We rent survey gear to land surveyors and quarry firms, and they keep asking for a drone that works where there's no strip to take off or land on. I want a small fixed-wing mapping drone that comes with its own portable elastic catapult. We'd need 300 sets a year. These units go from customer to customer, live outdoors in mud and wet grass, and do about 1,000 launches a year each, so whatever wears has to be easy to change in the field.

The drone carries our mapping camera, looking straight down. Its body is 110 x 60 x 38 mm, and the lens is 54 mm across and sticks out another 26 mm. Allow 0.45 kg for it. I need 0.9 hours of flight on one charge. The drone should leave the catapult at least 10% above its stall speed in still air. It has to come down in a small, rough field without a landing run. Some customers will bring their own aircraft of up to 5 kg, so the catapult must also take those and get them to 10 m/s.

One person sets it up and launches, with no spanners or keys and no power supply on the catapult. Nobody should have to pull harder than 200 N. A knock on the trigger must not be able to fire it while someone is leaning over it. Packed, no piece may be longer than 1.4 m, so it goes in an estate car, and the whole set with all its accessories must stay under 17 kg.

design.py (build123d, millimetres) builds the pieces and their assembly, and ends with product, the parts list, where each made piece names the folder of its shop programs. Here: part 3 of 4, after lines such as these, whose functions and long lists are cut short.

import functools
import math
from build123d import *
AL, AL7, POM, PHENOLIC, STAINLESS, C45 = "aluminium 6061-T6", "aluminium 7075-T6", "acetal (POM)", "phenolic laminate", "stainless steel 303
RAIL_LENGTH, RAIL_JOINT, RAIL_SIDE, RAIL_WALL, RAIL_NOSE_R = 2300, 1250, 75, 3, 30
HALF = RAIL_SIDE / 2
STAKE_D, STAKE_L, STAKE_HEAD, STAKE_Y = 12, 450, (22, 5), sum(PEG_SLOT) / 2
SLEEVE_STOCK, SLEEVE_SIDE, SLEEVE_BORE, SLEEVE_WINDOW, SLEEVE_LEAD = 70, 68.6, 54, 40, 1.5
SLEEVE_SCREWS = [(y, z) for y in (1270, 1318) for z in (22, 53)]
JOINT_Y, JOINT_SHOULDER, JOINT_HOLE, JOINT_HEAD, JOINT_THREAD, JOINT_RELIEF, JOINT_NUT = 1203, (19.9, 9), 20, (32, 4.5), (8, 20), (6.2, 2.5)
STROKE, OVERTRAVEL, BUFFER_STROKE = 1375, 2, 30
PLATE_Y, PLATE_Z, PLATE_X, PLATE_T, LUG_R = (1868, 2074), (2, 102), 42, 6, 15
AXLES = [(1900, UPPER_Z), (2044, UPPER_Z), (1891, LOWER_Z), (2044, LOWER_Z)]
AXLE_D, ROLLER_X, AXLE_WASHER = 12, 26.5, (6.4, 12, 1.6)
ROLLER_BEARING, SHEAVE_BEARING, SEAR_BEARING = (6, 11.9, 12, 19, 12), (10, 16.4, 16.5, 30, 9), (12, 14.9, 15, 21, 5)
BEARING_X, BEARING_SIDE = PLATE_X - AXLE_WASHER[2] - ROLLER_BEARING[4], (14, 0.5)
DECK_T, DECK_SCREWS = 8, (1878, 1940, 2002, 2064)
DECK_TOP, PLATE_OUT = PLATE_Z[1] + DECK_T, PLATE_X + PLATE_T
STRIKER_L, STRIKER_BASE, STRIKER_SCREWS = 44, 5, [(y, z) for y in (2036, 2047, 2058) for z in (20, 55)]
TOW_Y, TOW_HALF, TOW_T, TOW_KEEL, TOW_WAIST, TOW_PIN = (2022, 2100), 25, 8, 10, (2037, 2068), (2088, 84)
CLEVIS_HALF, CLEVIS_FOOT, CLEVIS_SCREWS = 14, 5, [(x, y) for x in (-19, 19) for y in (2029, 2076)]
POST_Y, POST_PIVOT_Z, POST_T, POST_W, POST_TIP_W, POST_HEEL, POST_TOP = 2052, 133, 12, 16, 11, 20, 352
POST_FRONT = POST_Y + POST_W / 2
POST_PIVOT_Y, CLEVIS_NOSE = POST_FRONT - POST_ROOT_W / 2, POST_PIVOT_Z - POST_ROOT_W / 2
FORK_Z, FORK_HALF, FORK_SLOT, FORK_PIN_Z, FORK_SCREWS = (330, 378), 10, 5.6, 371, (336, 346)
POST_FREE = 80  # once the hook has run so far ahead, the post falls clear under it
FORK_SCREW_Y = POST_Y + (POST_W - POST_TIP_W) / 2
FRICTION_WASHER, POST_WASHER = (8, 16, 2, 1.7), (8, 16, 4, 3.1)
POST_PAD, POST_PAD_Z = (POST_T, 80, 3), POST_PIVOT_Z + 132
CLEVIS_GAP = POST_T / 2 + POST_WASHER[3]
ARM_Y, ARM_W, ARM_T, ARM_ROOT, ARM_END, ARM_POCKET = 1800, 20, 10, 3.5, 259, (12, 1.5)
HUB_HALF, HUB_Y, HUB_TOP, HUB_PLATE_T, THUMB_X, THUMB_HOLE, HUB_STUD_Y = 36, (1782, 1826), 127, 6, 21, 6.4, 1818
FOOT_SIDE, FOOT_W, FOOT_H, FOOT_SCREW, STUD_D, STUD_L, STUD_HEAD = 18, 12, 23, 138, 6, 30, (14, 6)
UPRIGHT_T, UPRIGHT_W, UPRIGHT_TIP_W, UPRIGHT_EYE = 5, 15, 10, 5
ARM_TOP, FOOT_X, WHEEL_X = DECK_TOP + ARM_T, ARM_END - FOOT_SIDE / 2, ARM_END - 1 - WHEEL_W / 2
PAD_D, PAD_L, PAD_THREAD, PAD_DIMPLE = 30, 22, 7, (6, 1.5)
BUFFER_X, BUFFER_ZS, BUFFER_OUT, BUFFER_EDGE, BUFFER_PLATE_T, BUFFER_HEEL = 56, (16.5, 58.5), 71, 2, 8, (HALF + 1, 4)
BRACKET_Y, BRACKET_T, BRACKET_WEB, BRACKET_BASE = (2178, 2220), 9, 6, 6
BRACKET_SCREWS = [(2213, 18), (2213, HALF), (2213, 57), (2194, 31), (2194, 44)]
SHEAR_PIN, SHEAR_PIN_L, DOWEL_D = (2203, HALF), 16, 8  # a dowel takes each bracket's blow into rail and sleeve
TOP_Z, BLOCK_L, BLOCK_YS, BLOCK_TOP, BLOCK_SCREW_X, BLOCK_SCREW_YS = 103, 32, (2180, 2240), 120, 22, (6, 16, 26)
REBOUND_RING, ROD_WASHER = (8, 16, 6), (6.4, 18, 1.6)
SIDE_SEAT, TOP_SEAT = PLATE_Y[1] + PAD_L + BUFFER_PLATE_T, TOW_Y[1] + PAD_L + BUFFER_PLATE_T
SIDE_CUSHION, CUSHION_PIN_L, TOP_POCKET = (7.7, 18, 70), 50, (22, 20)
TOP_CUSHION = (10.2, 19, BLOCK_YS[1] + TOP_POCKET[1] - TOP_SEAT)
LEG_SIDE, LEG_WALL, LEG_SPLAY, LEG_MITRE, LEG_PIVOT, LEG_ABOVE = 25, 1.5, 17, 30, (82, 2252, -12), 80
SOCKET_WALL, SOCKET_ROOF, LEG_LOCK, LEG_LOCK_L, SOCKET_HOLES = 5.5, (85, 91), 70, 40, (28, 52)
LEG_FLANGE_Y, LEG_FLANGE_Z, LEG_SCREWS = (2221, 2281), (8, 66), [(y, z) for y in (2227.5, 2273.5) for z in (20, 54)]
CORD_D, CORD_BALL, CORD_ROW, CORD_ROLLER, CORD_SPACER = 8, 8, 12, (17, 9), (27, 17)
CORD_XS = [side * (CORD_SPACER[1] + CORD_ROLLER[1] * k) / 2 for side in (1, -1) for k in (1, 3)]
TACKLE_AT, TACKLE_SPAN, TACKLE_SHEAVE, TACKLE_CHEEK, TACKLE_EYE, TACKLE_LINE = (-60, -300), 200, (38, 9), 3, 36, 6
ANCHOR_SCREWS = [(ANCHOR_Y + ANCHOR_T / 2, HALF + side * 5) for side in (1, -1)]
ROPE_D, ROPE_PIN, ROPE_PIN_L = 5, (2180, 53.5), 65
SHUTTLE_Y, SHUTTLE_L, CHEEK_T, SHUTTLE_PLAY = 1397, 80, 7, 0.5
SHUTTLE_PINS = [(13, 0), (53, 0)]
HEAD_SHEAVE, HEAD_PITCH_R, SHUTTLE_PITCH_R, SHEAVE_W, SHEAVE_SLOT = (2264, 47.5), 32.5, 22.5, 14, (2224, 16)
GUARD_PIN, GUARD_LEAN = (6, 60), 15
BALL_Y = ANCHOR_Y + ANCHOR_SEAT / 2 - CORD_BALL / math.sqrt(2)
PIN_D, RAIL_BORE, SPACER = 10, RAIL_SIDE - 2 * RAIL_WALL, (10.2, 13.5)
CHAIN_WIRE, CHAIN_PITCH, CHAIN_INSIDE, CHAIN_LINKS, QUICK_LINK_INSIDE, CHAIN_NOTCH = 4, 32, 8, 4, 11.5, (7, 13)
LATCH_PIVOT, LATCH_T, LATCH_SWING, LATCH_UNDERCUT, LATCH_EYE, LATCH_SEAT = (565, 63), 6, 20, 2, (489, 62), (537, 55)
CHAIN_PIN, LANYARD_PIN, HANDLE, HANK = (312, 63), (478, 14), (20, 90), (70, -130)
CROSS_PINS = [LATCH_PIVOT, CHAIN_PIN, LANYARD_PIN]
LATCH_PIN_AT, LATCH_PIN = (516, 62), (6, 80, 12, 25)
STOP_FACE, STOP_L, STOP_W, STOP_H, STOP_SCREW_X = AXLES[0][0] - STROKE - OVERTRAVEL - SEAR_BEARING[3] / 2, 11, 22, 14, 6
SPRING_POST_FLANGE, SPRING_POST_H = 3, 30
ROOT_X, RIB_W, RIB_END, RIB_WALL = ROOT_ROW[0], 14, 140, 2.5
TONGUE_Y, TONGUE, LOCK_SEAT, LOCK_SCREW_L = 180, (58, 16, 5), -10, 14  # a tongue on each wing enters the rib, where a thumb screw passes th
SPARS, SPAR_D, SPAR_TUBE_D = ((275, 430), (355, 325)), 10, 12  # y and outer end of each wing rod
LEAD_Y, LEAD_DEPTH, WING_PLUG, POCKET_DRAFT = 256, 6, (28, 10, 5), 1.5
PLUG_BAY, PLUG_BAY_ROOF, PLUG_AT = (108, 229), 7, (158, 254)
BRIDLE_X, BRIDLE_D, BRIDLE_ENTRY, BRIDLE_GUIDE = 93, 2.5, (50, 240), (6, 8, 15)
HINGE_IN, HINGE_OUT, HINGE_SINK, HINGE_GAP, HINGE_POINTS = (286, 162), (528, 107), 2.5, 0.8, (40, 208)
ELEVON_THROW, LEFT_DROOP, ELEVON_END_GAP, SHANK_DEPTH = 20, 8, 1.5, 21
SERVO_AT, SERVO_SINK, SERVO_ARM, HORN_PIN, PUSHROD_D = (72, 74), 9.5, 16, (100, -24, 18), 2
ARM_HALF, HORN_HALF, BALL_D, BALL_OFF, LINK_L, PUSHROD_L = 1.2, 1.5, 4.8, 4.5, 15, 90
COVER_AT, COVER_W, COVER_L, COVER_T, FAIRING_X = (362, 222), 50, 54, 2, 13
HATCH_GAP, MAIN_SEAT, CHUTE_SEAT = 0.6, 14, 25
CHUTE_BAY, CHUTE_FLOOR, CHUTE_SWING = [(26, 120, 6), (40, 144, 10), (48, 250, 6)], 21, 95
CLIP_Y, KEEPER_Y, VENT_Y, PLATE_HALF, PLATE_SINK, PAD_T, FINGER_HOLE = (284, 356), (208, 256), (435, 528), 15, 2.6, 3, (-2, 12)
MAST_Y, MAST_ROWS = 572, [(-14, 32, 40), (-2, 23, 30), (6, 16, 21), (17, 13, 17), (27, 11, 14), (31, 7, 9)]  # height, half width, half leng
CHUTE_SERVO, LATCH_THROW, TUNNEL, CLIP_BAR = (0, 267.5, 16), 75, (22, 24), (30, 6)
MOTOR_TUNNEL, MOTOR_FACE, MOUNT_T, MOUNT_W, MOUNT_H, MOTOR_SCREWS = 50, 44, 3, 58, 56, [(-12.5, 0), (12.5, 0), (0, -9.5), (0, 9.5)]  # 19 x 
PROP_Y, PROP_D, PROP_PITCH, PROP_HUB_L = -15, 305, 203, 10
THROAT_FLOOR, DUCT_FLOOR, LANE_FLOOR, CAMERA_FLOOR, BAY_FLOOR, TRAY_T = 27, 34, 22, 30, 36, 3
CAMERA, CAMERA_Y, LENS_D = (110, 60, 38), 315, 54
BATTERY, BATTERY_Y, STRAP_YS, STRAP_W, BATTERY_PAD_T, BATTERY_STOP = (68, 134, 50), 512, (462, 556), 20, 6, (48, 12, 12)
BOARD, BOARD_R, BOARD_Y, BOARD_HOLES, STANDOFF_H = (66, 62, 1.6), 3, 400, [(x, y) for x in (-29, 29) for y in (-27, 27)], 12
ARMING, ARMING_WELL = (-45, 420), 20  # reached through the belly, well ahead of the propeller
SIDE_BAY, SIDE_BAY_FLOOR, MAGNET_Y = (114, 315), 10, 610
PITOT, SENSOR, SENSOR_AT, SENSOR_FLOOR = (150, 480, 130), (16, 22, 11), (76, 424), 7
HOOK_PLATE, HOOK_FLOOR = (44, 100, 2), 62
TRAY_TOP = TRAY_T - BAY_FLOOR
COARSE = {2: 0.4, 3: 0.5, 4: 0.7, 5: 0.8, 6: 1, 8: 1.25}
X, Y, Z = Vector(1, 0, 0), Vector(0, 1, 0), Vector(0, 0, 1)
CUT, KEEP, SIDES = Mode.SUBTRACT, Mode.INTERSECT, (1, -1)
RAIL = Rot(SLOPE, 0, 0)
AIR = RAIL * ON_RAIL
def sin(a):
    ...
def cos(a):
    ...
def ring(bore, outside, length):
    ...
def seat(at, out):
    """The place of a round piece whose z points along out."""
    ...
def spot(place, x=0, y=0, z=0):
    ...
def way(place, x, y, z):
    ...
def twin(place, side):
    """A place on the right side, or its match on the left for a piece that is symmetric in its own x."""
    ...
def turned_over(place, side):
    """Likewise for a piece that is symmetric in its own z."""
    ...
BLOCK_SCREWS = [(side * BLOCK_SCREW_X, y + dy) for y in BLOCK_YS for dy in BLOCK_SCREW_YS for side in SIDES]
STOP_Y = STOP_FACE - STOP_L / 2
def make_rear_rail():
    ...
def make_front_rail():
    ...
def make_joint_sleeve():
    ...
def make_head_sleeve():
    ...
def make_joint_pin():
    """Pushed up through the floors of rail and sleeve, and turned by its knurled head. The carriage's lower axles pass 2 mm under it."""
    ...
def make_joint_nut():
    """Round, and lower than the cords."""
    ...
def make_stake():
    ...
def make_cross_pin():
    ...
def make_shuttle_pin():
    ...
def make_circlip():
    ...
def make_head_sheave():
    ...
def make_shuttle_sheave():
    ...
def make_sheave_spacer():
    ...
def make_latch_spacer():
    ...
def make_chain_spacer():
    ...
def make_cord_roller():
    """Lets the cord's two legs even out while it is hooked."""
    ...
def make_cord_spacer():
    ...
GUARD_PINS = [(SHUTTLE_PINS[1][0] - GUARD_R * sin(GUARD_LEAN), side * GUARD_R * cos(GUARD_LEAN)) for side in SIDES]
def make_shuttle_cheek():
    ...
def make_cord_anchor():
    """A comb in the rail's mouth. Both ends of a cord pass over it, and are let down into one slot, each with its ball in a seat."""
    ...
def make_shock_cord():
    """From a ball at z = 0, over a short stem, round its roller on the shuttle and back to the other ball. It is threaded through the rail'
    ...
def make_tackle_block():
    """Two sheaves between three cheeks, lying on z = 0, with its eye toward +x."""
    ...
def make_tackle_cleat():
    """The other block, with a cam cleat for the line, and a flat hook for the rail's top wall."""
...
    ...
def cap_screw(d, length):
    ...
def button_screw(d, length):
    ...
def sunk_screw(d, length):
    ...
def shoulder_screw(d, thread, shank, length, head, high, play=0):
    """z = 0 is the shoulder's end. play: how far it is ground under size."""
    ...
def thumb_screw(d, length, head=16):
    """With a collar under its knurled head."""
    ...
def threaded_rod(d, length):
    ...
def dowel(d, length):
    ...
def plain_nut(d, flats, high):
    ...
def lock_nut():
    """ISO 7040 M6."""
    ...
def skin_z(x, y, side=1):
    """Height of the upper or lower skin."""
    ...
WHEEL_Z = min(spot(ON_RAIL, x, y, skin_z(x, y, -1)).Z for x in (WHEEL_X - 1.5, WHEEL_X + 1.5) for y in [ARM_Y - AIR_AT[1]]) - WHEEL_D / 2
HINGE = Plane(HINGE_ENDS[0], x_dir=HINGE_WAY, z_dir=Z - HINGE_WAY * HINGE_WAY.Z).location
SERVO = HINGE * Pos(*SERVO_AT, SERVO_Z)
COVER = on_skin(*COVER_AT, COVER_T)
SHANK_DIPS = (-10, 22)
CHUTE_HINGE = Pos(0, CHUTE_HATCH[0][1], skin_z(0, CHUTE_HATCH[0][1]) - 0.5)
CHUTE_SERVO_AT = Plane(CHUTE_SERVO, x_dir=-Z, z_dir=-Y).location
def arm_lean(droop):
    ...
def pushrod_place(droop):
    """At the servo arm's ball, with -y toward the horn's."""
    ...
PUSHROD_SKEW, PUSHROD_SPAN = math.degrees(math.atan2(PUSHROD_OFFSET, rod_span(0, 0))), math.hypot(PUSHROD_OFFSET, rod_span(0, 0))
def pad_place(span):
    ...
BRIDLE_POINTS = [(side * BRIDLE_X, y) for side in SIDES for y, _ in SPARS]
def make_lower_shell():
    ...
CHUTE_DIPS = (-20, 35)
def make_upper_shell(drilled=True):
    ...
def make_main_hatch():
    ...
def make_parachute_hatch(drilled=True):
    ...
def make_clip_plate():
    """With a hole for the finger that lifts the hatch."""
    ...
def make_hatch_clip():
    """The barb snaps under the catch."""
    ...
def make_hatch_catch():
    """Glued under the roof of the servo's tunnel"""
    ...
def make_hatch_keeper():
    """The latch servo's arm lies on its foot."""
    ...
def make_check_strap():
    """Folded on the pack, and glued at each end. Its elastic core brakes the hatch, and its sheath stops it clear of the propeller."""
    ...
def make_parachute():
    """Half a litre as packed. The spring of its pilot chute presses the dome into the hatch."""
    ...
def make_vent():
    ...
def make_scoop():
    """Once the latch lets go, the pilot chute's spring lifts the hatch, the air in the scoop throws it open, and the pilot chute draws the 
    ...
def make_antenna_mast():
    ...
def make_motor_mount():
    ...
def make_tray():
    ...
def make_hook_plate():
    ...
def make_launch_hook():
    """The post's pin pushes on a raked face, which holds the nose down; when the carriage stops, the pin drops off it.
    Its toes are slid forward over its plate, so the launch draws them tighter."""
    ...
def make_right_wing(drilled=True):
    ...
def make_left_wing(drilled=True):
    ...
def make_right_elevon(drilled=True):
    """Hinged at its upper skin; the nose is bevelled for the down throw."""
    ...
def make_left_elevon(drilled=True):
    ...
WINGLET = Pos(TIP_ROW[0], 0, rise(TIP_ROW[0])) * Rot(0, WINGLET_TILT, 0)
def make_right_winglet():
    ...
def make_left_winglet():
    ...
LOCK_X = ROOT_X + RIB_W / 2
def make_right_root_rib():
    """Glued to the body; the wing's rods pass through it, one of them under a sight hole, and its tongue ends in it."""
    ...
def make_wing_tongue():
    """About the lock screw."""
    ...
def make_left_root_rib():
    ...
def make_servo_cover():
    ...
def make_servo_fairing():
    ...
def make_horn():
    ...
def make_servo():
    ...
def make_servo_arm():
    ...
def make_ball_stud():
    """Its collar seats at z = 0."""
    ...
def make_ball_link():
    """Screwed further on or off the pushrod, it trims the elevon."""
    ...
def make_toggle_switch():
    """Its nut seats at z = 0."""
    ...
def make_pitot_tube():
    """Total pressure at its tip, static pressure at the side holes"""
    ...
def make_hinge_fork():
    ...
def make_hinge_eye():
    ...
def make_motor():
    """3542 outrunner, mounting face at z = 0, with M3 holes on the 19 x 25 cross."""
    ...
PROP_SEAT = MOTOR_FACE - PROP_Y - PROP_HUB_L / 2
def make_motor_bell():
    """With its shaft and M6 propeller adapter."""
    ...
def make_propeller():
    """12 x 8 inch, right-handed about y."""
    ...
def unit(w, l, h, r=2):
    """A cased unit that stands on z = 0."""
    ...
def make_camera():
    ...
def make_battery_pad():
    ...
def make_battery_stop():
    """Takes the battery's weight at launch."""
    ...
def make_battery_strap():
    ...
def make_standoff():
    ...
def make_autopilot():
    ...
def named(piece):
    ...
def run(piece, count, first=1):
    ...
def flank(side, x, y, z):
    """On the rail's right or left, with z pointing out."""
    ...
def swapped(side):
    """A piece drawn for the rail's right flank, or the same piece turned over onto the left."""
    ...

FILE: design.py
def on_leg(side, a, b, out):
    return RAIL * twin(LEG * seat((a, 0, b), out), side)


def put(names, frame, direction, travel):
    return {"put": names, "from": way(frame, *direction), "travel": travel}


def put_sides(names, travel, frame=RAIL):
    """The first half comes from the right, the second from the left."""
    half = len(names) // 2
    return [put(names[:half], frame, X, travel), put(names[half:], frame, -X, travel)]


def each(count, *pieces, first=1):
    return [name for piece in pieces for name in run(piece, count, first)]


def hinge(name, on, moves, place, axis=X, **more):
    return {"name": name, "type": "hinge", "on": on, "moves": moves, "at": spot(place), "axis": way(place, *axis), **more}


def slide(name, on, moves, at, span, **more):
    return {"name": name, "type": "slide", "on": on, "moves": moves, "at": spot(RAIL, *at), "axis": way(RAIL, *Y), "range": span, **more}


def lead(d, finish, *points, body="airframe", frame=AIR):
    """A cable through points of one body, each heading from the one before to the one after."""
    places = [spot(frame, *p) for p in points]
    heading = lambda k: (places[min(k + 1, len(places) - 1)] - places[max(k - 1, 0)]).normalized()
    return {"d": d, "finish": finish, "through": [[body, p, heading(k)] for k, p in enumerate(places)]}


def coiled(centre, d, radius, turns, z=0):
    return [(centre[0] - radius * cos(60 * k), centre[1] - radius * sin(60 * k), z + d / 2 + d * k / 6) for k in range(round(6 * turns) + 1)]


def on_ground(d, *points):
    return lead(d, "black rubber", *points, body="launcher", frame=Location())


def hank(start, d, radius, turns):
    """A line from a point in the rail's mouth, coiled on the ground behind it."""
    return on_ground(d, *(tuple(spot(RAIL, *p)) for p in start), *coiled(HANK, d, radius, turns))


if __name__ == "__main__":
    side_plate, axle, roller, striker, cord_roller = make_side_plate(), make_axle(), make_roller(), make_striker(), make_cord_roller()
    cross_pin, shuttle_pin, sheave_spacer, latch_spacer, cheek = make_cross_pin(), make_shuttle_pin(), make_sheave_spacer(), make_latch_spacer(), make_shuttle_cheek()
    chain_spacer, sear_spacer, circlip, side_cushion, tongue = make_chain_spacer(), make_sear_spacer(), make_circlip(), ring(*SIDE_CUSHION), make_wing_tongue()
    ball_stud, ball_link, ball_nut, bridle_guide = make_ball_stud(), make_ball_link(), plain_nut(2, 4, 1.6), ring(*BRIDLE_GUIDE)
    bracket, buffer_plate, side_rod, pad, side_spring = make_buffer_bracket(), make_buffer_plate(), make_side_rod(), make_buffer_pad(), make_side_spring()
    leg, arm, foot, upright, wheel_hub, tyre, cord = make_leg(), make_crossbar_arm(), make_upright_foot(), make_upright(), make_wheel_hub(), make_tyre(), make_shock_cord()
    servo, servo_arm, hinge_fork, hinge_eye, horn, pushrod = make_servo(), make_servo_arm(), make_hinge_fork(), make_hinge_eye(), make_horn(), threaded_rod(PUSHROD_D, PUSHROD_L)
    cover, fairing, strap, standoff, bumper, nut = make_servo_cover(), make_servo_fairing(), make_battery_strap(), make_standoff(), make_head_bumper(), lock_nut()
    roller_inner, roller_outer, rebound_ring, rod_washer, axle_washer = make_roller_bearing_inner(), make_roller_bearing_outer(), ring(*REBOUND_RING), ring(*ROD_WASHER), ring(*AXLE_WASHER)
    sheave_inner, sheave_outer, sear_inner, sear_outer = (ring(*b[k:k + 2], b[4]) for b in (SHEAVE_BEARING, SEAR_BEARING) for k in (0, 2))
    m3x6, m3x8, m3x16, m3x20, m4x10, m4x20, m5x10, m5x16 = (button_screw(*size) for size in ((3, 6), (3, 8), (3, 16), (3, 20), (4, 10), (4, 20), (5, 10), (5, 16)))
    sunk_m5, cap_m5, axle_rod, foot_screw, hub_screw, guard_pin = sunk_screw(5, 16), cap_screw(5, 20), make_axle_rod(), thumb_screw(5, 20), thumb_screw(6, 35), dowel(*GUARD_PIN)
    leg_pivot, wheel_axle, leg_lock = shoulder_screw(6, 11, 8, 30, 13, 5.5), shoulder_screw(4, UPRIGHT_T, 5, 20, 9, 3), thumb_screw(6, LEG_LOCK_L)
    friction_washer, pivot_washer, squeeze = ring(FRICTION_WASHER[0] + 0.1, *FRICTION_WASHER[1:3]), ring(8.4, 16, 1.6), (FRICTION_WASHER[2] - FRICTION_WASHER[3]) / 2
    post_washer = ring(POST_WASHER[0] + 0.1, *POST_WASHER[1:3])
    spar_tube, lock_screw, magnet = ring(SPAR_D + 0.1, SPAR_TUBE_D, 2 * ROOT_X), thumb_screw(4, LOCK_SCREW_L, 12), ring(0, 8, 3)
    long_rod, short_rod = (ring(SPAR_D - 2, SPAR_D, end - 3) for _, end in SPARS)
    wheels = [(side, y, z) for side in SIDES for y, z in AXLES]
    rods = [(side * BUFFER_X, z) for side in SIDES for z in BUFFER_ZS]
    rod_exits = [RAIL * seat(at, Y) for at in [*((x, BRACKET_Y[0] + BRACKET_T, z) for x, z in rods), (0, BLOCK_YS[1] + BLOCK_L, TOP_Z)]]
    shuttle_pins = [(SHUTTLE_Y + u, HALF + v) for u, v in SHUTTLE_PINS]
    sheaves = [HEAD_SHEAVE, shuttle_pins[1]]
    droops = {1: 0, -1: LEFT_DROOP}
    elevon_at = {side: HINGE * Rot(droop, 0, 0) for side, droop in droops.items()}
    ball_seats = [(side, place, half) for side in SIDES for place, half in ((SERVO * Rot(arm_lean(droops[side]), 0, 0) * Pos(0, 0, SERVO_ARM), ARM_HALF), (elevon_at[side] * Pos(*HORN_PIN), HORN_HALF))]
    board_z, handle_at = TRAY_TOP + STANDOFF_H, (HANK[0], HANK[1], HANDLE[0] / 2)
    assembly = Compound(children=[
        RAIL * make_rear_rail(),  # Rear rail-1
        RAIL * make_front_rail(),  # Front rail-1
        RAIL * make_joint_sleeve(),  # Joint sleeve-1
        RAIL * make_head_sleeve(),  # Head sleeve-1
        *[flank(side, HALF, y, z) * m5x10 for side in SIDES for y, z in SLEEVE_SCREWS],  # Sleeve screw, thread lock
        RAIL * Pos(0, JOINT_Y, 0) * make_joint_pin(),  # Joint pin-1
        RAIL * Pos(0, JOINT_Y, HALF - SLEEVE_BORE / 2) * make_joint_nut(),  # Joint nut-1
        seat((HANK[0] + STAKE_L / 2, HANK[1] - 100, STAKE_HEAD[0] / 2), X + Z * (STAKE_HEAD[0] - STAKE_D) / 2 / (STAKE_L - 30)) * make_stake(),  # Stake-1
        *[flank(1, -RAIL_WALL / 2, y, z) * cross_pin for y, z in CROSS_PINS],  # Cross pin
        *[flank(1, HALF, y, z) * m5x10 for y, z in CROSS_PINS],  # Cross pin screw, thread lock
        RAIL * Plane((0, *LATCH_PIVOT), x_dir=Y, z_dir=X).location * make_latch(),  # Latch-1
        *[flank(side, LATCH_T / 2 + 0.15, *LATCH_PIVOT) * latch_spacer for side in SIDES],  # Latch spacer
        *[flank(side, CHAIN_WIRE / 2 + 0.15, *CHAIN_PIN) * chain_spacer for side in SIDES],  # Chain spacer
        RAIL * Pos(0, LATCH_SEAT[0], RAIL_WALL) * make_spring_post(),  # Spring post-1
        RAIL * seat((0, LATCH_SEAT[0], 0), -Z) * m5x10,  # Spring post screw, thread lock-1
        RAIL * Pos(0, LATCH_SEAT[0], RAIL_WALL + SPRING_POST_FLANGE) * make_latch_spring(),  # Latch spring-1
        RAIL * Pos(0, STOP_Y, RAIL_SIDE) * make_start_stop(),  # Start stop-1
        *[RAIL * seat((side * STOP_SCREW_X, STOP_Y, RAIL_SIDE - RAIL_WALL), -Z) * m4x10 for side in SIDES],  # Stop screw, thread lock
        RAIL * make_safety_chain(),  # Safety chain-1
        seat(handle_at, Y) * make_lanyard_handle(),  # Lanyard handle-1
        seat((200, -100, LATCH_PIN[2] / 2), Y + Z * ((LATCH_PIN[2] - LATCH_PIN[0]) / 2 / LATCH_PIN[1])) * make_latch_pin(),  # Latch pin-1
        Pos(*TACKLE_AT, 0) * Rot(0, 0, 180) * make_tackle_block(),  # Tackle block-1
        Pos(TACKLE_AT[0] + TACKLE_SPAN, TACKLE_AT[1], 0) * make_tackle_cleat(),  # Tackle cleat-1
        RAIL * make_cord_anchor(),  # Cord anchor-1
        *[flank(side, HALF, y, z) * m4x10 for side in SIDES for y, z in ANCHOR_SCREWS],  # Anchor screw, thread lock
        *[RAIL * Plane((x, BALL_Y, HALF), x_dir=X, z_dir=Y).location * cord for x in CORD_XS],  # Shock cord
        *[RAIL * Plane((side * SLEEVE_BORE / 2, SHUTTLE_Y, HALF), x_dir=Y, z_dir=X * side).location * cheek for side in SIDES],  # Shuttle cheek
        *[flank(1, 0, y, z) * shuttle_pin for y, z in shuttle_pins],  # Shuttle pin
        *[flank(side, SLEEVE_BORE / 2 + CHEEK_T, y, z) * sunk_m5 for side in SIDES for y, z in shuttle_pins],  # Shuttle screw, thread lock
        *[flank(1, x - CORD_ROLLER[1] / 2, *shuttle_pins[0]) * cord_roller for x in CORD_XS],  # Cord roller
        flank(1, -CORD_SPACER[1] / 2, *shuttle_pins[0]) * make_cord_spacer(),  # Cord spacer-1
        *[flank(1, -GUARD_PIN[1] / 2, SHUTTLE_Y + u, HALF + v) * guard_pin for u, v in GUARD_PINS],  # Guard pin
        flank(1, 0, *sheaves[0]) * make_head_sheave(),  # Head sheave-1
        flank(1, 0, *sheaves[1]) * make_shuttle_sheave(),  # Shuttle sheave-1
        *[flank(1, -SHEAVE_BEARING[4] / 2, y, z) * sheave_inner for y, z in sheaves],  # Sheave bearing inner
        *[flank(1, -SHEAVE_BEARING[4] / 2, y, z) * sheave_outer for y, z in sheaves],  # Sheave bearing outer
        *[flank(1, SHEAVE_BEARING[4] / 2 + 0.05, y, z) * circlip for y, z in sheaves],  # Circlip
        *[flank(side, SHEAVE_BEARING[4] / 2, y, z) * sheave_spacer for y, z in sheaves for side in SIDES],  # Sheave spacer
        flank(1, -35, *HEAD_SHEAVE) * dowel(PIN_D, 70),  # Sheave axle-1
        flank(1, -ROPE_PIN_L / 2, *ROPE_PIN) * dowel(DOWEL_D, ROPE_PIN_L),  # Rope pin-1
        *[swapped(side) * bracket for side in SIDES],  # Buffer bracket
        *[flank(side, HALF + BRACKET_WEB, y, z) * m5x16 for side in SIDES for y, z in BRACKET_SCREWS],  # Bracket screw, thread lock
        *[flank(side, HALF + BRACKET_WEB - SHEAR_PIN_L, *SHEAR_PIN) * dowel(DOWEL_D, SHEAR_PIN_L) for side in SIDES],  # Shear pin
        *[RAIL * seat((side * BUFFER_X, BRACKET_Y[0] + BRACKET_T, HALF), -Y) * dowel(DOWEL_D, CUSHION_PIN_L) for side in SIDES],  # Cushion pin
        *[RAIL * seat((side * BUFFER_X, BRACKET_Y[0], HALF), -Y) * side_cushion for side in SIDES],  # Side cushion
        RAIL * Pos(0, BLOCK_YS[0], 0) * make_spring_guide(),  # Spring guide-1
        RAIL * Pos(0, BLOCK_YS[1], 0) * make_top_block(),  # Top block-1
        RAIL * seat((0, TOP_SEAT, TOP_Z), Y) * ring(*TOP_CUSHION),  # Top cushion-1
        *[RAIL * Pos(x, y, RAIL_SIDE + BRACKET_BASE) * m5x16 for x, y in BLOCK_SCREWS],  # Block screw, thread lock
        *[swapped(side) * buffer_plate for side in SIDES],  # Buffer plate
        *[RAIL * seat((x, SIDE_SEAT, z), Y) * side_rod for x, z in rods],  # Side rod
        *[RAIL * seat((x, SIDE_SEAT, z), Y) * side_spring for x, z in rods],  # Side spring
        RAIL * seat((0, TOP_SEAT, TOP_Z), Y) * make_top_rod(),  # Top rod-1
        RAIL * seat((0, TOP_SEAT, TOP_Z), Y) * make_top_spring(),  # Top spring-1
        RAIL * seat((0, TOP_SEAT, TOP_Z), -Y) * make_spring_seat(),  # Spring seat-1
        *[RAIL * seat((x, y - BUFFER_PLATE_T, z), -Y) * pad for x, y, z in [*((x, SIDE_SEAT, z) for x, z in rods), (0, TOP_SEAT, TOP_Z)]],  # Buffer pad
        *[place * rebound_ring for place in rod_exits],  # Rebound ring
        *[place * Pos(0, 0, REBOUND_RING[2]) * rod_washer for place in rod_exits],  # Rod washer
        *[place * Pos(0, 0, REBOUND_RING[2] + ROD_WASHER[2]) * nut for place in rod_exits],  # Rod nut
        RAIL * make_right_leg_bracket(),  # Right leg bracket-1
        RAIL * make_left_leg_bracket(),  # Left leg bracket-1
        *[flank(side, HALF + BRACKET_BASE, y, z) * m5x16 for side in SIDES for y, z in LEG_SCREWS],  # Leg bracket screw, thread lock
        *[RAIL * twin(LEG, side) * Rot(0, 0, 90 - 90 * side) * leg for side in SIDES],  # Leg
        *[on_leg(side, a - squeeze, 0, X) * friction_washer for side in SIDES for a in (SOCKET_IN, LEG_SIDE / 2)],  # Leg washer
        *[on_leg(side, LEG_SIDE / 2 + FRICTION_WASHER[3], 0, X) * pivot_washer for side in SIDES],  # Pivot washer
        *[on_leg(side, SOCKET_IN, 0, X) * leg_pivot for side in SIDES],  # Leg pivot, thread lock
        *[on_leg(side, SOCKET_OUT, LEG_LOCK, X) * leg_lock for side in SIDES],  # Leg lock screw
        *[on_leg(side, 0, SOCKET_ROOF[1], Z) * bumper for side in SIDES],  # Head bumper
        *[RAIL * Pos(side * (PLATE_X + PLATE_T / 2), 0, 0) * side_plate for side in SIDES],  # Side plate
        *[flank(1, 0, y, z) * axle for y, z in AXLES],  # Axle
        *[flank(side, ROLLER_X, y, z) * roller for side, y, z in wheels],  # Roller
        *[flank(side, BEARING_X, y, z) * roller_inner for side, y, z in wheels],  # Roller bearing inner
        *[flank(side, BEARING_X + BEARING_SIDE[1], y, z) * roller_outer for side, y, z in wheels],  # Roller bearing outer
        *[flank(side, PLATE_X - AXLE_WASHER[2], y, z) * axle_washer for side, y, z in wheels],  # Axle washer
        flank(1, -SEAR_BEARING[4] / 2, *AXLES[0]) * sear_inner,  # Sear bearing inner-1
        flank(1, -SEAR_BEARING[4] / 2, *AXLES[0]) * sear_outer,  # Sear bearing outer-1
        *[flank(side, SEAR_BEARING[4] / 2, *AXLES[0]) * sear_spacer for side in SIDES],  # Sear spacer
        *[flank(1, 0, y, z) * axle_rod for y, z in AXLES],  # Axle rod
        *[flank(side, PLATE_OUT, y, z) * axle_washer for side, y, z in wheels],  # Axle end washer
        *[flank(side, PLATE_OUT + AXLE_WASHER[2], y, z) * nut for side, y, z in wheels],  # Axle nut
        *[swapped(side) * striker for side in SIDES],  # Striker
        *[flank(side, PLATE_OUT + STRIKER_BASE, y, z) * m4x10 for side in SIDES for y, z in STRIKER_SCREWS],  # Striker screw, thread lock
        RAIL * Pos(0, 0, PLATE_Z[1]) * make_deck(),  # Deck-1
        *[RAIL * Pos(side * (PLATE_X + PLATE_T / 2), y, DECK_TOP) * m3x16 for side in SIDES for y in DECK_SCREWS],  # Deck screw, thread lock
        RAIL * make_tow_block(),  # Tow block-1
        flank(1, -TOW_KEEL, *TOW_PIN) * dowel(6, 2 * TOW_KEEL),  # Tow pin-1
        RAIL * make_clevis(),  # Clevis-1
        *[RAIL * Pos(x, y, DECK_TOP + CLEVIS_FOOT) * cap_m5 for x, y in CLEVIS_SCREWS],  # Clevis screw, thread lock
        flank(1, -CLEVIS_HALF, POST_PIVOT_Y, POST_PIVOT_Z) * dowel(8, 2 * CLEVIS_HALF),  # Post pivot-1
        RAIL * make_post(),  # Post-1
        *[flank(side, CLEVIS_GAP - sum(POST_WASHER[2:]) / 2, POST_PIVOT_Y, POST_PIVOT_Z) * post_washer for side in SIDES],  # Post washer
        RAIL * Plane((0, POST_FRONT, POST_PAD_Z), x_dir=X, z_dir=Y).location * make_post_pad(),  # Post pad-1
        RAIL * make_post_fork(),  # Post fork-1
        *[flank(1, FORK_HALF, FORK_SCREW_Y, z) * m3x20 for z in FORK_SCREWS],  # Fork screw, thread lock
        flank(1, -FORK_HALF, POST_Y, FORK_PIN_Z) * dowel(5, 2 * FORK_HALF),  # Drive pin-1
        RAIL * make_hub(),  # Hub-1
        RAIL * Pos(0, 0, PLATE_Z[1] - HUB_PLATE_T) * make_hub_plate(),  # Hub plate-1
        *[RAIL * Pos(x, y, HUB_TOP) * hub_screw for x, y in HUB_SCREWS[:2]],  # Hub thumb screw
        RAIL * Pos(*HUB_SCREWS[2], PLATE_Z[1]) * shoulder_screw(5, 9.5, STUD_D, STUD_L, *STUD_HEAD),  # Hub stud-1

        *[RAIL * Pos(0, ARM_Y, DECK_TOP) * Rot(0, 0, 90 - 90 * side) * arm for side in SIDES],  # Crossbar arm
        *[RAIL * Pos(side * FOOT_X, ARM_Y, ARM_TOP) * Rot(0, 0, 90 - 90 * side) * foot for side in SIDES],  # Upright foot
        *[RAIL * seat((side * FOOT_X, ARM_Y, DECK_TOP), -Z) * foot_screw for side in SIDES],  # Foot thumb screw
        *[RAIL * Pos(side * (ARM_END + UPRIGHT_T / 2), ARM_Y, 0) * upright for side in SIDES],  # Upright
        *[flank(side, ARM_END + UPRIGHT_T, ARM_Y, FOOT_SCREW) * m4x20 for side in SIDES],  # Upright screw, thread lock
        *[flank(side, WHEEL_X, ARM_Y, WHEEL_Z) * wheel_hub for side in SIDES],  # Wheel hub
        *[flank(side, WHEEL_X, ARM_Y, WHEEL_Z) * tyre for side in SIDES],  # Tyre
        *[flank(-side, -ARM_END, ARM_Y, WHEEL_Z) * wheel_axle for side in SIDES],  # Wheel axle, thread lock
        AIR * make_lower_shell(),  # Lower shell-1
        AIR * make_upper_shell(),  # Upper shell-1
        AIR * make_main_hatch(),  # Main hatch-1
        AIR * pad_place(CLIP_Y) * make_clip_plate(),  # Clip plate-1
        AIR * make_hatch_clip(),  # Hatch clip-1
        AIR * make_hatch_catch(),  # Hatch catch-1
        AIR * pad_place(VENT_Y) * make_vent(),  # Vent-1
        AIR * make_antenna_mast(),  # Antenna mast-1
        AIR * Pos(0, MAST_Y, MAIN_SEAT + 18) * ring(0, 8, 45),  # Antenna-1
        *[AIR * Pos(0, MAGNET_Y, z) * magnet for z in (MAIN_SEAT - 3, MAIN_SEAT)],  # Hatch magnet
        AIR * make_parachute_hatch(),  # Parachute hatch-1
        AIR * make_scoop(),  # Scoop-1
        AIR * make_hatch_keeper(),  # Hatch keeper-1
        AIR * make_check_strap(),  # Check strap-1
        AIR * make_parachute(),  # Parachute-1
        *[AIR * Pos(x, y, skin_z(abs(x), y) - BRIDLE_GUIDE[2] - 1.5) * bridle_guide for x, y in BRIDLE_POINTS],  # Bridle guide
        *[AIR * seat((-ROOT_X, y, 0), X) * spar_tube for y, _ in SPARS],  # Spar tube
        AIR * make_right_root_rib(),  # Right root rib-1
        AIR * make_left_root_rib(),  # Left root rib-1
        *[AIR * Pos(side * LOCK_X, TONGUE_Y, -TONGUE[2]) * Rot(0, 0, 90 - 90 * side) * tongue for side in SIDES],  # Wing tongue
        *[AIR * seat((side * LOCK_X, TONGUE_Y, LOCK_SEAT), -Z) * lock_screw for side in SIDES],  # Wing lock screw
        AIR * make_right_wing(),  # Right wing-1
        AIR * make_left_wing(),  # Left wing-1
        *[AIR * seat((side * 3, SPARS[0][0], 0), X * side) * long_rod for side in SIDES],  # Long wing rod
        *[AIR * seat((side * 3, SPARS[1][0], 0), X * side) * short_rod for side in SIDES],  # Short wing rod
        AIR * WINGLET * make_right_winglet(),  # Right winglet-1
        AIR * twin(WINGLET, -1) * make_left_winglet(),  # Left winglet-1
        AIR * make_right_elevon(),  # Right elevon-1
        AIR * twin(elevon_at[-1], -1) * twin(HINGE, -1).inverse() * make_left_elevon(),  # Left elevon-1
        *[AIR * place * hinge_fork for place in [*(twin(HINGE * Pos(u, 0, 0) * Rot(SHANK_DIPS[0], 0, 0), side) for side in SIDES for u in HINGE_POINTS), CHUTE_HINGE * Rot(CHUTE_DIPS[0], 0, 0)]],  # Hinge fork
        *[AIR * place * hinge_eye for place in [*(twin(elevon_at[side] * Pos(u, 0, 0) * Rot(SHANK_DIPS[1], 0, 0), side) for side in SIDES for u in HINGE_POINTS), CHUTE_HINGE * Rot(CHUTE_DIPS[1], 0, 0)]],  # Hinge eye
        *[AIR * twin(elevon_at[side] * Pos(HORN_PIN[0], 0, 0), side) * horn for side in SIDES],  # Horn
        *[AIR * place * servo for place in [*(turned_over(SERVO, side) for side in SIDES), CHUTE_SERVO_AT]],  # Servo
        *[AIR * place * servo_arm for place in [*(twin(SERVO * Rot(arm_lean(droops[side]), 0, 0), side) * Rot(0, 0, 90 - 90 * side) for side in SIDES), CHUTE_SERVO_AT]],  # Servo arm
        *[AIR * twin(place * seat((half, 0, 0), X), side) * ball_stud for side, place, half in ball_seats],  # Ball stud
        *[AIR * twin(place * seat((-half, 0, 0), -X), side) * ball_nut for side, place, half in ball_seats],  # Ball nut, thread lock
        *[AIR * twin(pushrod_place(droops[side]) * end, side) * ball_link for side in SIDES for end in (Pos(), Pos(0, -PUSHROD_SPAN, 0) * Rot(0, 0, 180))],  # Ball link
        *[AIR * twin(pushrod_place(droops[side]) * seat((0, (PUSHROD_L - PUSHROD_SPAN) / 2, 0), Y), side) * pushrod for side in SIDES],  # Pushrod
        *[AIR * turned_over(COVER * Pos(0, 0, COVER_T / 2), side) * cover for side in SIDES],  # Servo cover
        *[AIR * twin(COVER * Pos(FAIRING_X, 0, COVER_T), side) * fairing for side in SIDES],  # Servo fairing
        AIR * Plane((0, MOTOR_FACE + MOUNT_T, 0), x_dir=X, z_dir=-Y).location * make_motor_mount(),  # Motor mount-1
        AIR * Plane((0, MOTOR_FACE, 0), x_dir=X, z_dir=-Y).location * make_motor(),  # Motor-1
        AIR * Plane((0, MOTOR_FACE, 0), x_dir=X, z_dir=-Y).location * make_motor_bell(),  # Motor bell-1
        *[AIR * seat((x, MOTOR_FACE + MOUNT_T, z), Y) * m3x8 for x, z in MOTOR_SCREWS],  # Motor screw, thread lock
        AIR * Pos(0, PROP_Y, 0) * make_propeller(),  # Propeller-1
        AIR * seat((0, PROP_Y - PROP_HUB_L / 2, 0), -Y) * ring(6.4, 12, 1.6),  # Propeller washer-1
        AIR * seat((0, PROP_Y - PROP_HUB_L / 2 - 1.6, 0), -Y) * nut,  # Propeller nut-1
        AIR * Pos(0, 165, -DUCT_FLOOR) * unit(32, 68, 12),  # Speed controller-1
        AIR * Pos(0, 0, -BAY_FLOOR) * make_tray(),  # Tray-1
        AIR * Pos(0, 0, -HOOK_FLOOR - HOOK_PLATE[2]) * make_hook_plate(),  # Hook plate-1
        AIR * make_launch_hook(),  # Launch hook-1
        AIR * Pos(0, BATTERY_Y, TRAY_TOP) * make_battery_pad(),  # Battery pad-1
        AIR * Pos(0, BATTERY_Y - (BATTERY[1] + BATTERY_STOP[1]) / 2, TRAY_TOP) * make_battery_stop(),  # Battery stop-1
        AIR * Pos(0, BATTERY_Y, TRAY_TOP + BATTERY_PAD_T) * unit(*BATTERY, 4),  # Battery-1
        *[AIR * Pos(0, y, TRAY_TOP) * strap for y in STRAP_YS],  # Battery strap
        *[AIR * Pos(x, BOARD_Y + y, TRAY_TOP) * standoff for x, y in BOARD_HOLES],  # Standoff
        *[AIR * seat((x, BOARD_Y + y, -BAY_FLOOR), -Z) * m3x8 for x, y in BOARD_HOLES],  # Tray screw, thread lock
        AIR * Pos(0, BOARD_Y, board_z) * make_autopilot(),  # Autopilot-1
        *[AIR * Pos(x, BOARD_Y + y, board_z + BOARD[2]) * m3x6 for x, y in BOARD_HOLES],  # Board screw, thread lock
        AIR * Pos(46, 402, TRAY_TOP) * unit(20, 36, 12),  # Power module-1
        AIR * Pos(-46, 386, TRAY_TOP) * unit(18, 38, 8),  # Receiver-1
        AIR * Plane((*ARMING, -BAY_FLOOR), x_dir=Y, z_dir=-Z).location * make_toggle_switch(),  # Arming switch-1
        AIR * seat((*ARMING, -BAY_FLOOR), -Z) * plain_nut(6, 10, 3.2),  # Switch nut-1
        AIR * Pos(0, CAMERA_Y, -CAMERA_FLOOR) * make_camera(),  # Camera-1
        AIR * Pos(-SIDE_BAY[0], SIDE_BAY[1], -SIDE_BAY_FLOOR) * unit(44, 44, 14, 8),  # GNSS compass-1
        AIR * Pos(*SIDE_BAY, -SIDE_BAY_FLOOR) * unit(44, 30, 11),  # Telemetry radio-1
        *[AIR * Pos(side * PLUG_AT[0], PLUG_AT[1], -LEAD_DEPTH) * unit(*WING_PLUG, 0.5) for side in SIDES],  # Wing plug
        AIR * Pos(*SENSOR_AT, -SENSOR_FLOOR) * unit(*SENSOR),  # Airspeed sensor-1
        AIR * seat((*PITOT[:2], 0), Y) * make_pitot_tube(),  # Pitot tube-1
    ])

    BRIGHT, BLACK, WHITE, GREY, DARK, STEEL = "aluminium", "black anodised", "white plastic", "#9c9c9f plastic", "#1c1c1e plastic", "stainless steel"
    made = [
        (AL, BLACK, "Rear rail, Front rail, Joint sleeve, Head sleeve, Leg, Tow block, Head sheave, Shuttle sheave, Launch hook, Cord anchor"),
        (AL, BRIGHT, "Buffer plate, Spring guide, Top block, Spring seat, Right leg bracket, Left leg bracket, Striker, Post fork, Hub plate, Hook plate, "
                     "Upright foot, Sheave spacer, Spring post, Wing tongue"),
        (AL7, BLACK, "Deck, Post, Clevis, Axle, Buffer bracket, Side plate, Hub, Crossbar arm, Upright"),
        ("alloy steel 42CrMo4", "blackened steel", "Axle rod"),
        (STAINLESS, STEEL, "Cross pin, Joint pin, Side rod, Top rod, Start stop"),
        ("stainless steel 304", STEEL, "Latch spring"),
        (C45, "zinc steel", "Latch, Shuttle pin"),
        ("spring steel", "zinc steel", "Side spring, Top spring"),
        (PHENOLIC, DARK, "Roller"),
        (POM, DARK, "Shuttle cheek, Latch spacer, Chain spacer, Sear spacer, Cord roller, Cord spacer"),
        (POM, "#d4d4d6 plastic", "Wheel hub"),
        ("foam", WHITE, "Lower shell, Upper shell, Main hatch, Parachute hatch, Right wing, Left wing, Right winglet, Left winglet"),  # bead foam of FOAM_DENSITY, set by the moulds' charge
        ("foam", GREY, "Right elevon, Left elevon"),
        ("PA12", GREY, "Right root rib, Left root rib, Hatch keeper"),
        ("ASA", GREY, "Clip plate, Hatch clip, Hatch catch, Vent, Servo cover"),
        ("PA12", "#38383b plastic", "Scoop, Antenna mast"),
        ("PA12", DARK, "Horn, Servo fairing"),
        ("plywood", "birch", "Tray, Battery stop"),
        ("plywood", "black paint", "Motor mount"),
        ("rubber EPDM", "black rubber", "Post pad"),
        ("foam", "black rubber", "Battery pad"),
        ("FR4", "green", "Autopilot")]
    fasteners = {
        "ISO7380 M3x6": "Board screw", "ISO7380 M3x8": "Tray screw, Motor screw", "ISO7380 M3x16": "Deck screw", "ISO7380 M3x20": "Fork screw", "ISO7380 M4x10": "Stop screw, Striker screw, Anchor screw",
        "ISO7380 M4x20": "Upright screw", "ISO7380 M5x10": "Sleeve screw, Cross pin screw, Spring post screw", "ISO7380 M5x16": "Block screw, Leg bracket screw, Bracket screw",
        "ISO4762 M5x20": "Clevis screw",
        "ISO10642 M5x16": "Shuttle screw", "ISO4032 M2": "Ball nut", "ISO7040 M6": "Rod nut, Propeller nut, Axle nut", "ISO7089 M6": "Propeller washer, Axle washer, Axle end washer", "ISO7089 M8": "Pivot washer"}
    catalogue = {
        "ISO2338 6x20": "Tow pin", "ISO2338 5x20": "Drive pin", "ISO2338 10x70": "Sheave axle",
        "ISO2338 8x65": "Rope pin", "ISO2338 8x16": "Shear pin", "ISO2338 6x60": "Guard pin", "ISO2338 8x50": "Cushion pin", "ROD M2x90": "Pushrod", "ISO4035 M6x0.75": "Switch nut", "MAGNET 8x3": "Hatch magnet",
        "BEARING 6200": "Sheave bearing inner, Sheave bearing outer", "BEARING 6801": "Sear bearing inner, Sear bearing outer"}
    thread = lambda male, d, z0, z1, x=0, y=0: {"male": male, "d": d, "pitch": COARSE[d], "from": [x, y, z0], "to": [x, y, z1]}
    bought = lambda name, material, finish, grams, *threads: {"bought": name, "material": material, "finish": finish, "grams": grams, **({"threads": list(threads)} if threads else {})}
    SERVO_NAME, HINGE_NAME, CARBON = "metal-geared servo 12 g, 5 V 1 A, 0.35 N m, with potentiometer", "nylon hinge point 3 mm", "carbon fibre"
    MOTOR_NAME, CREAM = "brushless outrunner motor 3542, 700 rpm/V, 14.8 V 650 W, sensorless", "#e2d8a4 plastic"
    LINK_NAME, WASHER_NAME = "ball link M2 with 4.8 mm ball stud", "rubber washer 8 x 16 x 2, EPDM 70 Shore A"
    ROLLER_NAME = "zinc-coated sealed needle bearing track roller NATR 6 with cylindrical ring, 6 x 19 x 12, 4.2 kN static, 14,000 rpm"
    TACKLE_NAME = "4:1 block and tackle with cam cleat, hook, sling and 7 m of 6 mm line, working load 2 kN"
    pieces = {
        **{name: {"folder": name.lower().replace(" ", "_"), "material": material, "finish": finish} for material, finish, names in made for name in names.split(", ")},
        **{named(name): {"bought": size, "finish": "blackened steel"} for size, names in fasteners.items() for name in names.split(", ")},
        **{name: {"bought": size, "finish": "zinc steel"} for size, names in catalogue.items() for name in names.split(", ")},
        "Joint nut": bought("flat knurled nut M8, 30 x 8, red anodised", AL, "#b01c2c paint", 14, thread(False, 8, 0, JOINT_NUT[1])),
        "Roller bearing inner": bought(ROLLER_NAME, "bearing steel 100Cr6", "zinc steel", 7),
        "Roller bearing outer": bought(ROLLER_NAME, "bearing steel 100Cr6", "zinc steel", 11),
        "Tackle block": bought(TACKLE_NAME, "PA6-GF30", DARK, 70),
        "Tackle cleat": bought(TACKLE_NAME, "PA6-GF30", DARK, 120),
        "Rod washer": bought("washer ISO 7093 M6, 6.4 x 18 x 1.6", "stainless steel 304", "blackened steel", 3),
        "Rebound ring": bought("polyurethane spring 16 x 8 x 6, 90 Shore A", "TPU", DARK, 1),
        "Hub thumb screw": bought("knurled thumb screw M6x35, head 16, class 5.8", "free-cutting steel 11SMnPb30", "zinc steel", 15, thread(True, 6, 0, -35)),
        "Foot thumb screw": bought("knurled thumb screw M5x20, head 16, class 5.8", "free-cutting steel 11SMnPb30", "zinc steel", 10, thread(True, 5, 0, -20)),
        "Leg lock screw": bought("knurled thumb screw M6x40, head 16, class 5.8", "free-cutting steel 11SMnPb30", "blackened steel", 16, thread(True, 6, 0, -LEG_LOCK_L)),
        "Wing lock screw": bought("knurled thumb screw M4x14, head 12, class 5.8", "free-cutting steel 11SMnPb30", "blackened steel", 5, thread(True, 4, 0, -LOCK_SCREW_L)),
        "Stake": bought("ground stake 12 x 450 with flat head, hardened and tempered, black zinc plated", "alloy steel 42CrMo4", "blackened steel", 395),
        "Lanyard handle": bought("pull handle 20 x 90 for a 3 mm cord", "PP", DARK, 24),
        "Latch pin": bought("locking pin 6 x 80 with spring ball and bored head 12 x 25, with 2 m lanyard", STAINLESS, STEEL, 39),
        "Circlip": bought("circlip DIN 472 30 x 1.2, stainless", "stainless steel 301", STEEL, 2),
        "Leg washer": bought(WASHER_NAME, "rubber EPDM", "black rubber", 0.4),
        "Post washer": bought("rubber washer 8 x 16 x 4, EPDM 70 Shore A", "rubber EPDM", "black rubber", 0.7),
        "Post pivot": bought("hardened dowel pin ISO 8734 8 m6 x 28, zinc flake coated", "bearing steel 100Cr6", "zinc steel", 11),
        named("Leg pivot"): bought("shoulder screw ISO 7379 8x30 M6", "alloy steel 42CrMo4", "blackened steel", 19, thread(True, 6, 0, -11)),
        "Hub stud": bought("hand shoulder screw 6x30 M5 with knurled head 14, class 12.9", "alloy steel 42CrMo4", "blackened steel", 14, thread(True, 5, 0, -9.5)),
        named("Wheel axle"): bought("shoulder screw 5x20 M4", "stainless steel 303", STEEL, 5, thread(True, 4, 0, -UPRIGHT_T)),
        "Tyre": bought("model aircraft foam tyre 52 x 18", "foam", "black rubber", 5),
        "Buffer pad": bought("polyurethane buffer 30 x 22, 90 Shore A, M6 female", "TPU", CREAM, 21, thread(False, 6, 0, PAD_THREAD)),
        "Side cushion": bought("polyurethane spring 18 x 7.7 x 70, 95 Shore A", "TPU", DARK, 17),
        "Top cushion": bought("polyurethane spring 19 x 10.2, 131 free, 55 Shore D", "TPU", DARK, 31),
        "Head bumper": bought("polyurethane dome buffer 26 x 20, M5 stud", "TPU", CREAM, 12, thread(True, 5, 0, -6)),
        "Shock cord": bought("elastic shock cord 8 mm, 2650 mm free, with a steel ball end and a 300 mm pull loop at each end, 60 N at 7%, 130 N at 31% and 155 N at 60% stretch", "rubber NR", "black rubber", 130),
        "Safety chain": bought("link chain DIN 763 4 mm, four links and a 4 mm quick link, working load 1 kN", "mild steel S235", "zinc steel", 47),
        "Spar tube": bought("carbon tube 12 x 10.1 x 354", CARBON, DARK, 18),
        "Long wing rod": bought("carbon tube 10 x 8 x 427", CARBON, DARK, 19),
        "Short wing rod": bought("carbon tube 10 x 8 x 322", CARBON, DARK, 14),
        "Bridle guide": bought("nylon tube 8 x 6 x 15", "PA6", WHITE, 0.4),
        "Check strap": bought("polyester webbing 12 mm with elastic core, 5 N rising to 25 N at its full stretch of 30%", "fabric", DARK, 1),
        "Ball stud": bought(LINK_NAME, "stainless steel 303", STEEL, 0.8, thread(True, 2, 0, -6)),
        "Ball link": bought(LINK_NAME, "PA6", DARK, 0.3) | {"threads": [{"male": False, "d": 2, "pitch": COARSE[2], "from": [0, -5, 0], "to": [0, -LINK_L, 0]}]},
        "Hinge fork": bought(HINGE_NAME, "PA6", GREY, 0.3),
        "Hinge eye": bought(HINGE_NAME, "PA6", GREY, 0.3),
        "Servo": bought(SERVO_NAME, "ABS", DARK, 11),
        "Servo arm": bought(SERVO_NAME, "PA6", DARK, 1),
        "Motor": bought(MOTOR_NAME, AL, DARK, 85, *(thread(False, 3, 0, 6, x, y) for x, y in MOTOR_SCREWS)),
        "Motor bell": bought(MOTOR_NAME, AL, DARK, 60, thread(True, 6, PROP_SEAT + 8, PROP_SEAT + 20)),
        "Propeller": bought("propeller 12 x 8 inch", "PA6-GF30", "#6c6e70 plastic", 26),
        "Speed controller": bought("brushless speed controller 60 A with brake and 5 V 3 A servo regulator", "ABS", DARK, 62),
        "Battery": bought("lithium polymer battery 4S 14.8 V 11 Ah with protection and thermistor, XT90 plug", "ABS", "#28467d plastic", 980),
        "Battery strap": bought("hook-and-loop strap 20 mm", "fabric", DARK, 5),
        "Standoff": bought("hexagon spacer M3 x 12, female", "brass C360", "brass", 2, thread(False, 3, 0, STANDOFF_H)),
        "Power module": bought("power module 60 A with current sensor, fuse and 5.3 V 3 A regulator", "ABS", DARK, 26),
        "Wing plug": bought("keyed in-line servo connector, 3 poles at 2.54 mm, 3 A", "PA6", DARK, 2),
        "Arming switch": bought("miniature toggle switch, one pole, 28 V 3 A, bush M6 x 0.75", "PA6", DARK, 4, thread(True, 6, 5, -TRAY_T) | {"pitch": 0.75}),
        "Receiver": bought("radio control receiver 2.4 GHz, 5 V", "ABS", DARK, 8),
        "Telemetry radio": bought("telemetry radio 915 MHz, 5 V 0.5 W", "ABS", DARK, 18),
        "Antenna": bought("stub antenna 915 MHz with 500 mm lead and push-on plug", "ABS", DARK, 5),
        "GNSS compass": bought("GNSS receiver with compass, 5 V", "ABS", DARK, 30),
        "Airspeed sensor": bought("differential pressure sensor, I2C, 5 V", "ABS", DARK, 5),
        "Pitot tube": bought("pitot-static tube 4 x 130 with two hose nipples", AL, BRIGHT, 5),
        "Camera": bought("mapping camera 24 MP with 16 mm lens", "ABS", DARK, 340),
        "Parachute": bought("packed parachute 1.8 m with spring pilot chute and four-leg bridle", "fabric", "#e0611a plastic", 170)}

    HANDS = {1: "right", -1: "left"}
    bodies = {
        "launcher": ["Front rail-1"],
        "latch": ["Latch-1"],
        "safety chain": ["Safety chain-1"],
        "shuttle": [*each(2, "Shuttle cheek", "Shuttle pin", "Guard pin"), *each(4, "Shuttle screw", "Cord roller"), "Cord spacer-1", *run("Sheave spacer", 2, 3), "Sheave bearing inner-2"],
        "head sheave": ["Head sheave-1", "Sheave bearing outer-1", "Circlip-1"],
        "shuttle sheave": ["Shuttle sheave-1", "Sheave bearing outer-2", "Circlip-2"],
        "top buffer": ["Top rod-1", "Spring seat-1", "Buffer pad-5", "Rebound ring-5", "Rod washer-5", "Rod nut-5"],
        "carriage": [*each(1, "Deck", "Tow block", "Tow pin", "Clevis", "Post pivot", "Hub", "Hub plate", "Hub stud", "Sear bearing inner"), *run("Striker screw", 12),
                     *each(2, "Side plate", "Striker", "Hub thumb screw", "Crossbar arm", "Upright foot", "Foot thumb screw", "Upright", "Upright screw", "Wheel axle", "Sear spacer", "Post washer"),
                     *each(4, "Axle", "Axle rod", "Clevis screw"), *each(8, "Axle washer", "Axle end washer", "Axle nut", "Roller bearing inner", "Deck screw")],
        "sear roller": ["Sear bearing outer-1"],
        "post": [*each(1, "Post", "Post fork", "Post pad", "Drive pin"), *run("Fork screw", 2)],
        **{f"roller {k}": [f"Roller-{k}", f"Roller bearing outer-{k}"] for k in range(1, 9)},
        "airframe": [*each(1, "Lower shell", "Upper shell", "Main hatch", "Clip plate", "Hatch clip", "Hatch catch", "Vent", "Antenna mast", "Antenna", "Parachute", "Right root rib", "Left root rib", "Right wing", "Left wing",
                           "Right winglet", "Left winglet", "Motor mount", "Motor", "Speed controller", "Tray", "Hook plate", "Launch hook", "Battery pad", "Battery stop", "Battery", "Autopilot", "Power module", "Receiver", "Camera",
                           "GNSS compass", "Telemetry radio", "Airspeed sensor", "Pitot tube", "Arming switch", "Switch nut", "Check strap"), *run("Servo", 3), "Hinge eye-5",
                     *each(2, "Hatch magnet", "Spar tube", "Wing tongue", "Wing lock screw", "Long wing rod", "Short wing rod", "Servo cover", "Servo fairing", "Battery strap", "Wing plug"),
                     *each(4, "Hinge fork", "Motor screw", "Standoff", "Tray screw", "Board screw", "Bridle guide")],
        "propeller": each(1, "Motor bell", "Propeller", "Propeller washer", "Propeller nut"),
        "parachute hatch": [*each(1, "Parachute hatch", "Scoop", "Hatch keeper"), "Hinge fork-5"],
        "parachute latch": ["Servo arm-3"]}
    joints = [
        hinge("latch", "launcher", "latch", RAIL * Pos(0, *LATCH_PIVOT), range=[0, LATCH_SWING]),
        hinge("safety chain", "launcher", "safety chain", RAIL * Pos(0, *CHAIN_PIN), slack=True),
        slide("carriage", "launcher", "carriage", (0, AXLES[1][0], HALF), [-STROKE - OVERTRAVEL, BUFFER_STROKE], after={"latch": LATCH_SWING}),
        slide("shuttle", "launcher", "shuttle", (0, *sheaves[1]), [-BUFFER_STROKE / 2, (STROKE + OVERTRAVEL) / 2]),
        hinge("head sheave", "launcher", "head sheave", RAIL * Pos(0, *sheaves[0])),
        hinge("shuttle sheave", "shuttle", "shuttle sheave", RAIL * Pos(0, *sheaves[1])),
        slide("top buffer", "launcher", "top buffer", (0, BLOCK_YS[1], TOP_Z), [0, BUFFER_STROKE]),
        *(hinge(f"roller {k}", "carriage", f"roller {k}", RAIL * Pos(side * (BEARING_X + ROLLER_BEARING[4] / 2), y, z)) for k, (side, y, z) in enumerate(wheels, 1)),
        hinge("sear roller", "carriage", "sear roller", RAIL * Pos(0, *AXLES[0])),
        slide("release", "carriage", "airframe", (0, POST_Y, FORK_PIN_Z), [0, 900], comes_out=True, lifts_off=True),
        hinge("post", "carriage", "post", RAIL * Pos(0, POST_PIVOT_Y, POST_PIVOT_Z), -X, range=[0, 90], after={"release": POST_FREE}, holds_by=["Post washer-1", "Post-1"]),
        hinge("propeller", "airframe", "propeller", AIR * Pos(0, MOTOR_FACE / 2, 0), Y),
        hinge("parachute latch", "airframe", "parachute latch", AIR * CHUTE_SERVO_AT, range=[0, LATCH_THROW]),
        hinge("parachute hatch", "airframe", "parachute hatch", AIR * CHUTE_HINGE, range=[0, CHUTE_SWING], after={"parachute latch": LATCH_THROW}, holds_by="load")]
    stops = [*({"joint": "latch", "at": a, "between": ["Latch-1", "Rear rail-1"]} for a in (0, LATCH_SWING)),
             {"joint": "carriage", "at": -STROKE - OVERTRAVEL, "between": ["Sear bearing outer-1", "Start stop-1"]},
             {"joint": "top buffer", "at": 0, "between": ["Rebound ring-5", "Top block-1"]}, {"joint": "top buffer", "at": BUFFER_STROKE, "between": ["Top rod-1", "Top block-1"]},
             {"joint": "post", "at": 0, "between": ["Post-1", "Clevis-1"]}, {"joint": "post", "at": 90, "between": ["Post-1", "Clevis-1"]},
             {"joint": "release", "at": 0, "between": ["Launch hook-1", "Drive pin-1"]}, {"joint": "parachute hatch", "at": 0, "between": ["Parachute hatch-1", "Upper shell-1"]}]
    followers = [{"joint": "top buffer", "between": ["Buffer pad-5", "Clevis-1"], "toward": -1}]
    spring = lambda copy, first, a, second, b: {"copy": copy, "from": [first, spot(RAIL, *a)], "to": [second, spot(RAIL, *b)]}
    springs = [spring("Top spring-1", "top buffer", (0, TOP_SEAT, TOP_Z), "launcher", (0, BLOCK_YS[1], TOP_Z)),
               spring("Latch spring-1", "launcher", (0, LATCH_SEAT[0], RAIL_WALL + SPRING_POST_FLANGE), "latch", (0, *LATCH_SEAT)),
               spring("Top cushion-1", "top buffer", (0, TOP_SEAT, TOP_Z), "launcher", (0, TOP_SEAT + TOP_CUSHION[2], TOP_Z)),
               *(spring(f"Shock cord-{k}", "launcher", (x, BALL_Y, HALF), "shuttle", (x, shuttle_pins[0][0], HALF)) for k, x in enumerate(CORD_XS, 1))]
    bends = [["Post pad-1", "Spring guide-1"], *([f"Side cushion-{k}", f"Buffer plate-{k}"] for k in (1, 2))]
    drives = [{"joint": "propeller", "by": ["Motor-1", "Motor bell-1"], "rated": 0.45, "peak": 0.6, "speed": 51000},
              {"joint": "parachute latch", "by": ["Servo-3", "Servo arm-3"], "rated": 0.2, "peak": 0.35, "speed": 430}]
    glued = lambda host, *names: [[name, host, "glue"] for name in names]

    joins = [
        *([f"Roller-{k}", f"Roller bearing outer-{k}", "press"] for k in range(1, 9)), ["Head sheave-1", "Sheave bearing outer-1", "press"], ["Shuttle sheave-1", "Sheave bearing outer-2", "press"],
        *([f"{pin}-{k}", f"Buffer bracket-{k}", "press"] for pin in ("Shear pin", "Cushion pin") for k in (1, 2)), *([f"Side cushion-{k}", f"Cushion pin-{k}", "press"] for k in (1, 2)),
        ["Rope pin-1", "Head sleeve-1", "press"], *glued("Post-1", "Post pad-1"),
        ["Sheave axle-1", "Head sleeve-1", "press"], ["Tow pin-1", "Tow block-1", "press"], ["Post pivot-1", "Clevis-1", "press"], ["Drive pin-1", "Post fork-1", "press"],
        *glued("Lower shell-1", *each(1, "Upper shell", "Motor mount", "Tray", "Hook plate", "Pitot tube", "Right root rib", "Left root rib"), *run("Spar tube", 2)),
        *glued("Hook plate-1", "Launch hook-1"), *([plug, "Lower shell-1", "rests"] for plug in run("Wing plug", 2)),
        *glued("Lower shell-1", *each(1, "Speed controller", "GNSS compass", "Telemetry radio", "Airspeed sensor")),  # foam tape that peels off
        *glued("Tray-1", "Power module-1", "Receiver-1"),  # foam tape that peels off
        *glued("Tray-1", "Battery pad-1", "Battery stop-1"), *glued("Upper shell-1", "Servo-3", "Hatch magnet-1", "Hatch catch-1", "Hinge eye-5", "Check strap-1", *run("Bridle guide", 4)),
        *glued("Clip plate-1", "Hatch clip-1"), *glued("Main hatch-1", "Clip plate-1", "Vent-1", "Antenna mast-1", "Antenna-1", "Hatch magnet-2"), *glued("Parachute hatch-1", "Scoop-1", "Hatch keeper-1", "Hinge fork-5"),
        ["Hatch clip-1", "Hatch catch-1", "snap"], ["Hatch magnet-1", "Hatch magnet-2", "magnet"], ["Camera-1", "Lower shell-1", "press"], ["Parachute-1", "Lower shell-1", "rests"],
        *([band, host, "tie"] for band in run("Battery strap", 2) for host in ("Battery-1", "Tray-1"))]
    loops, wing_steps = [], []
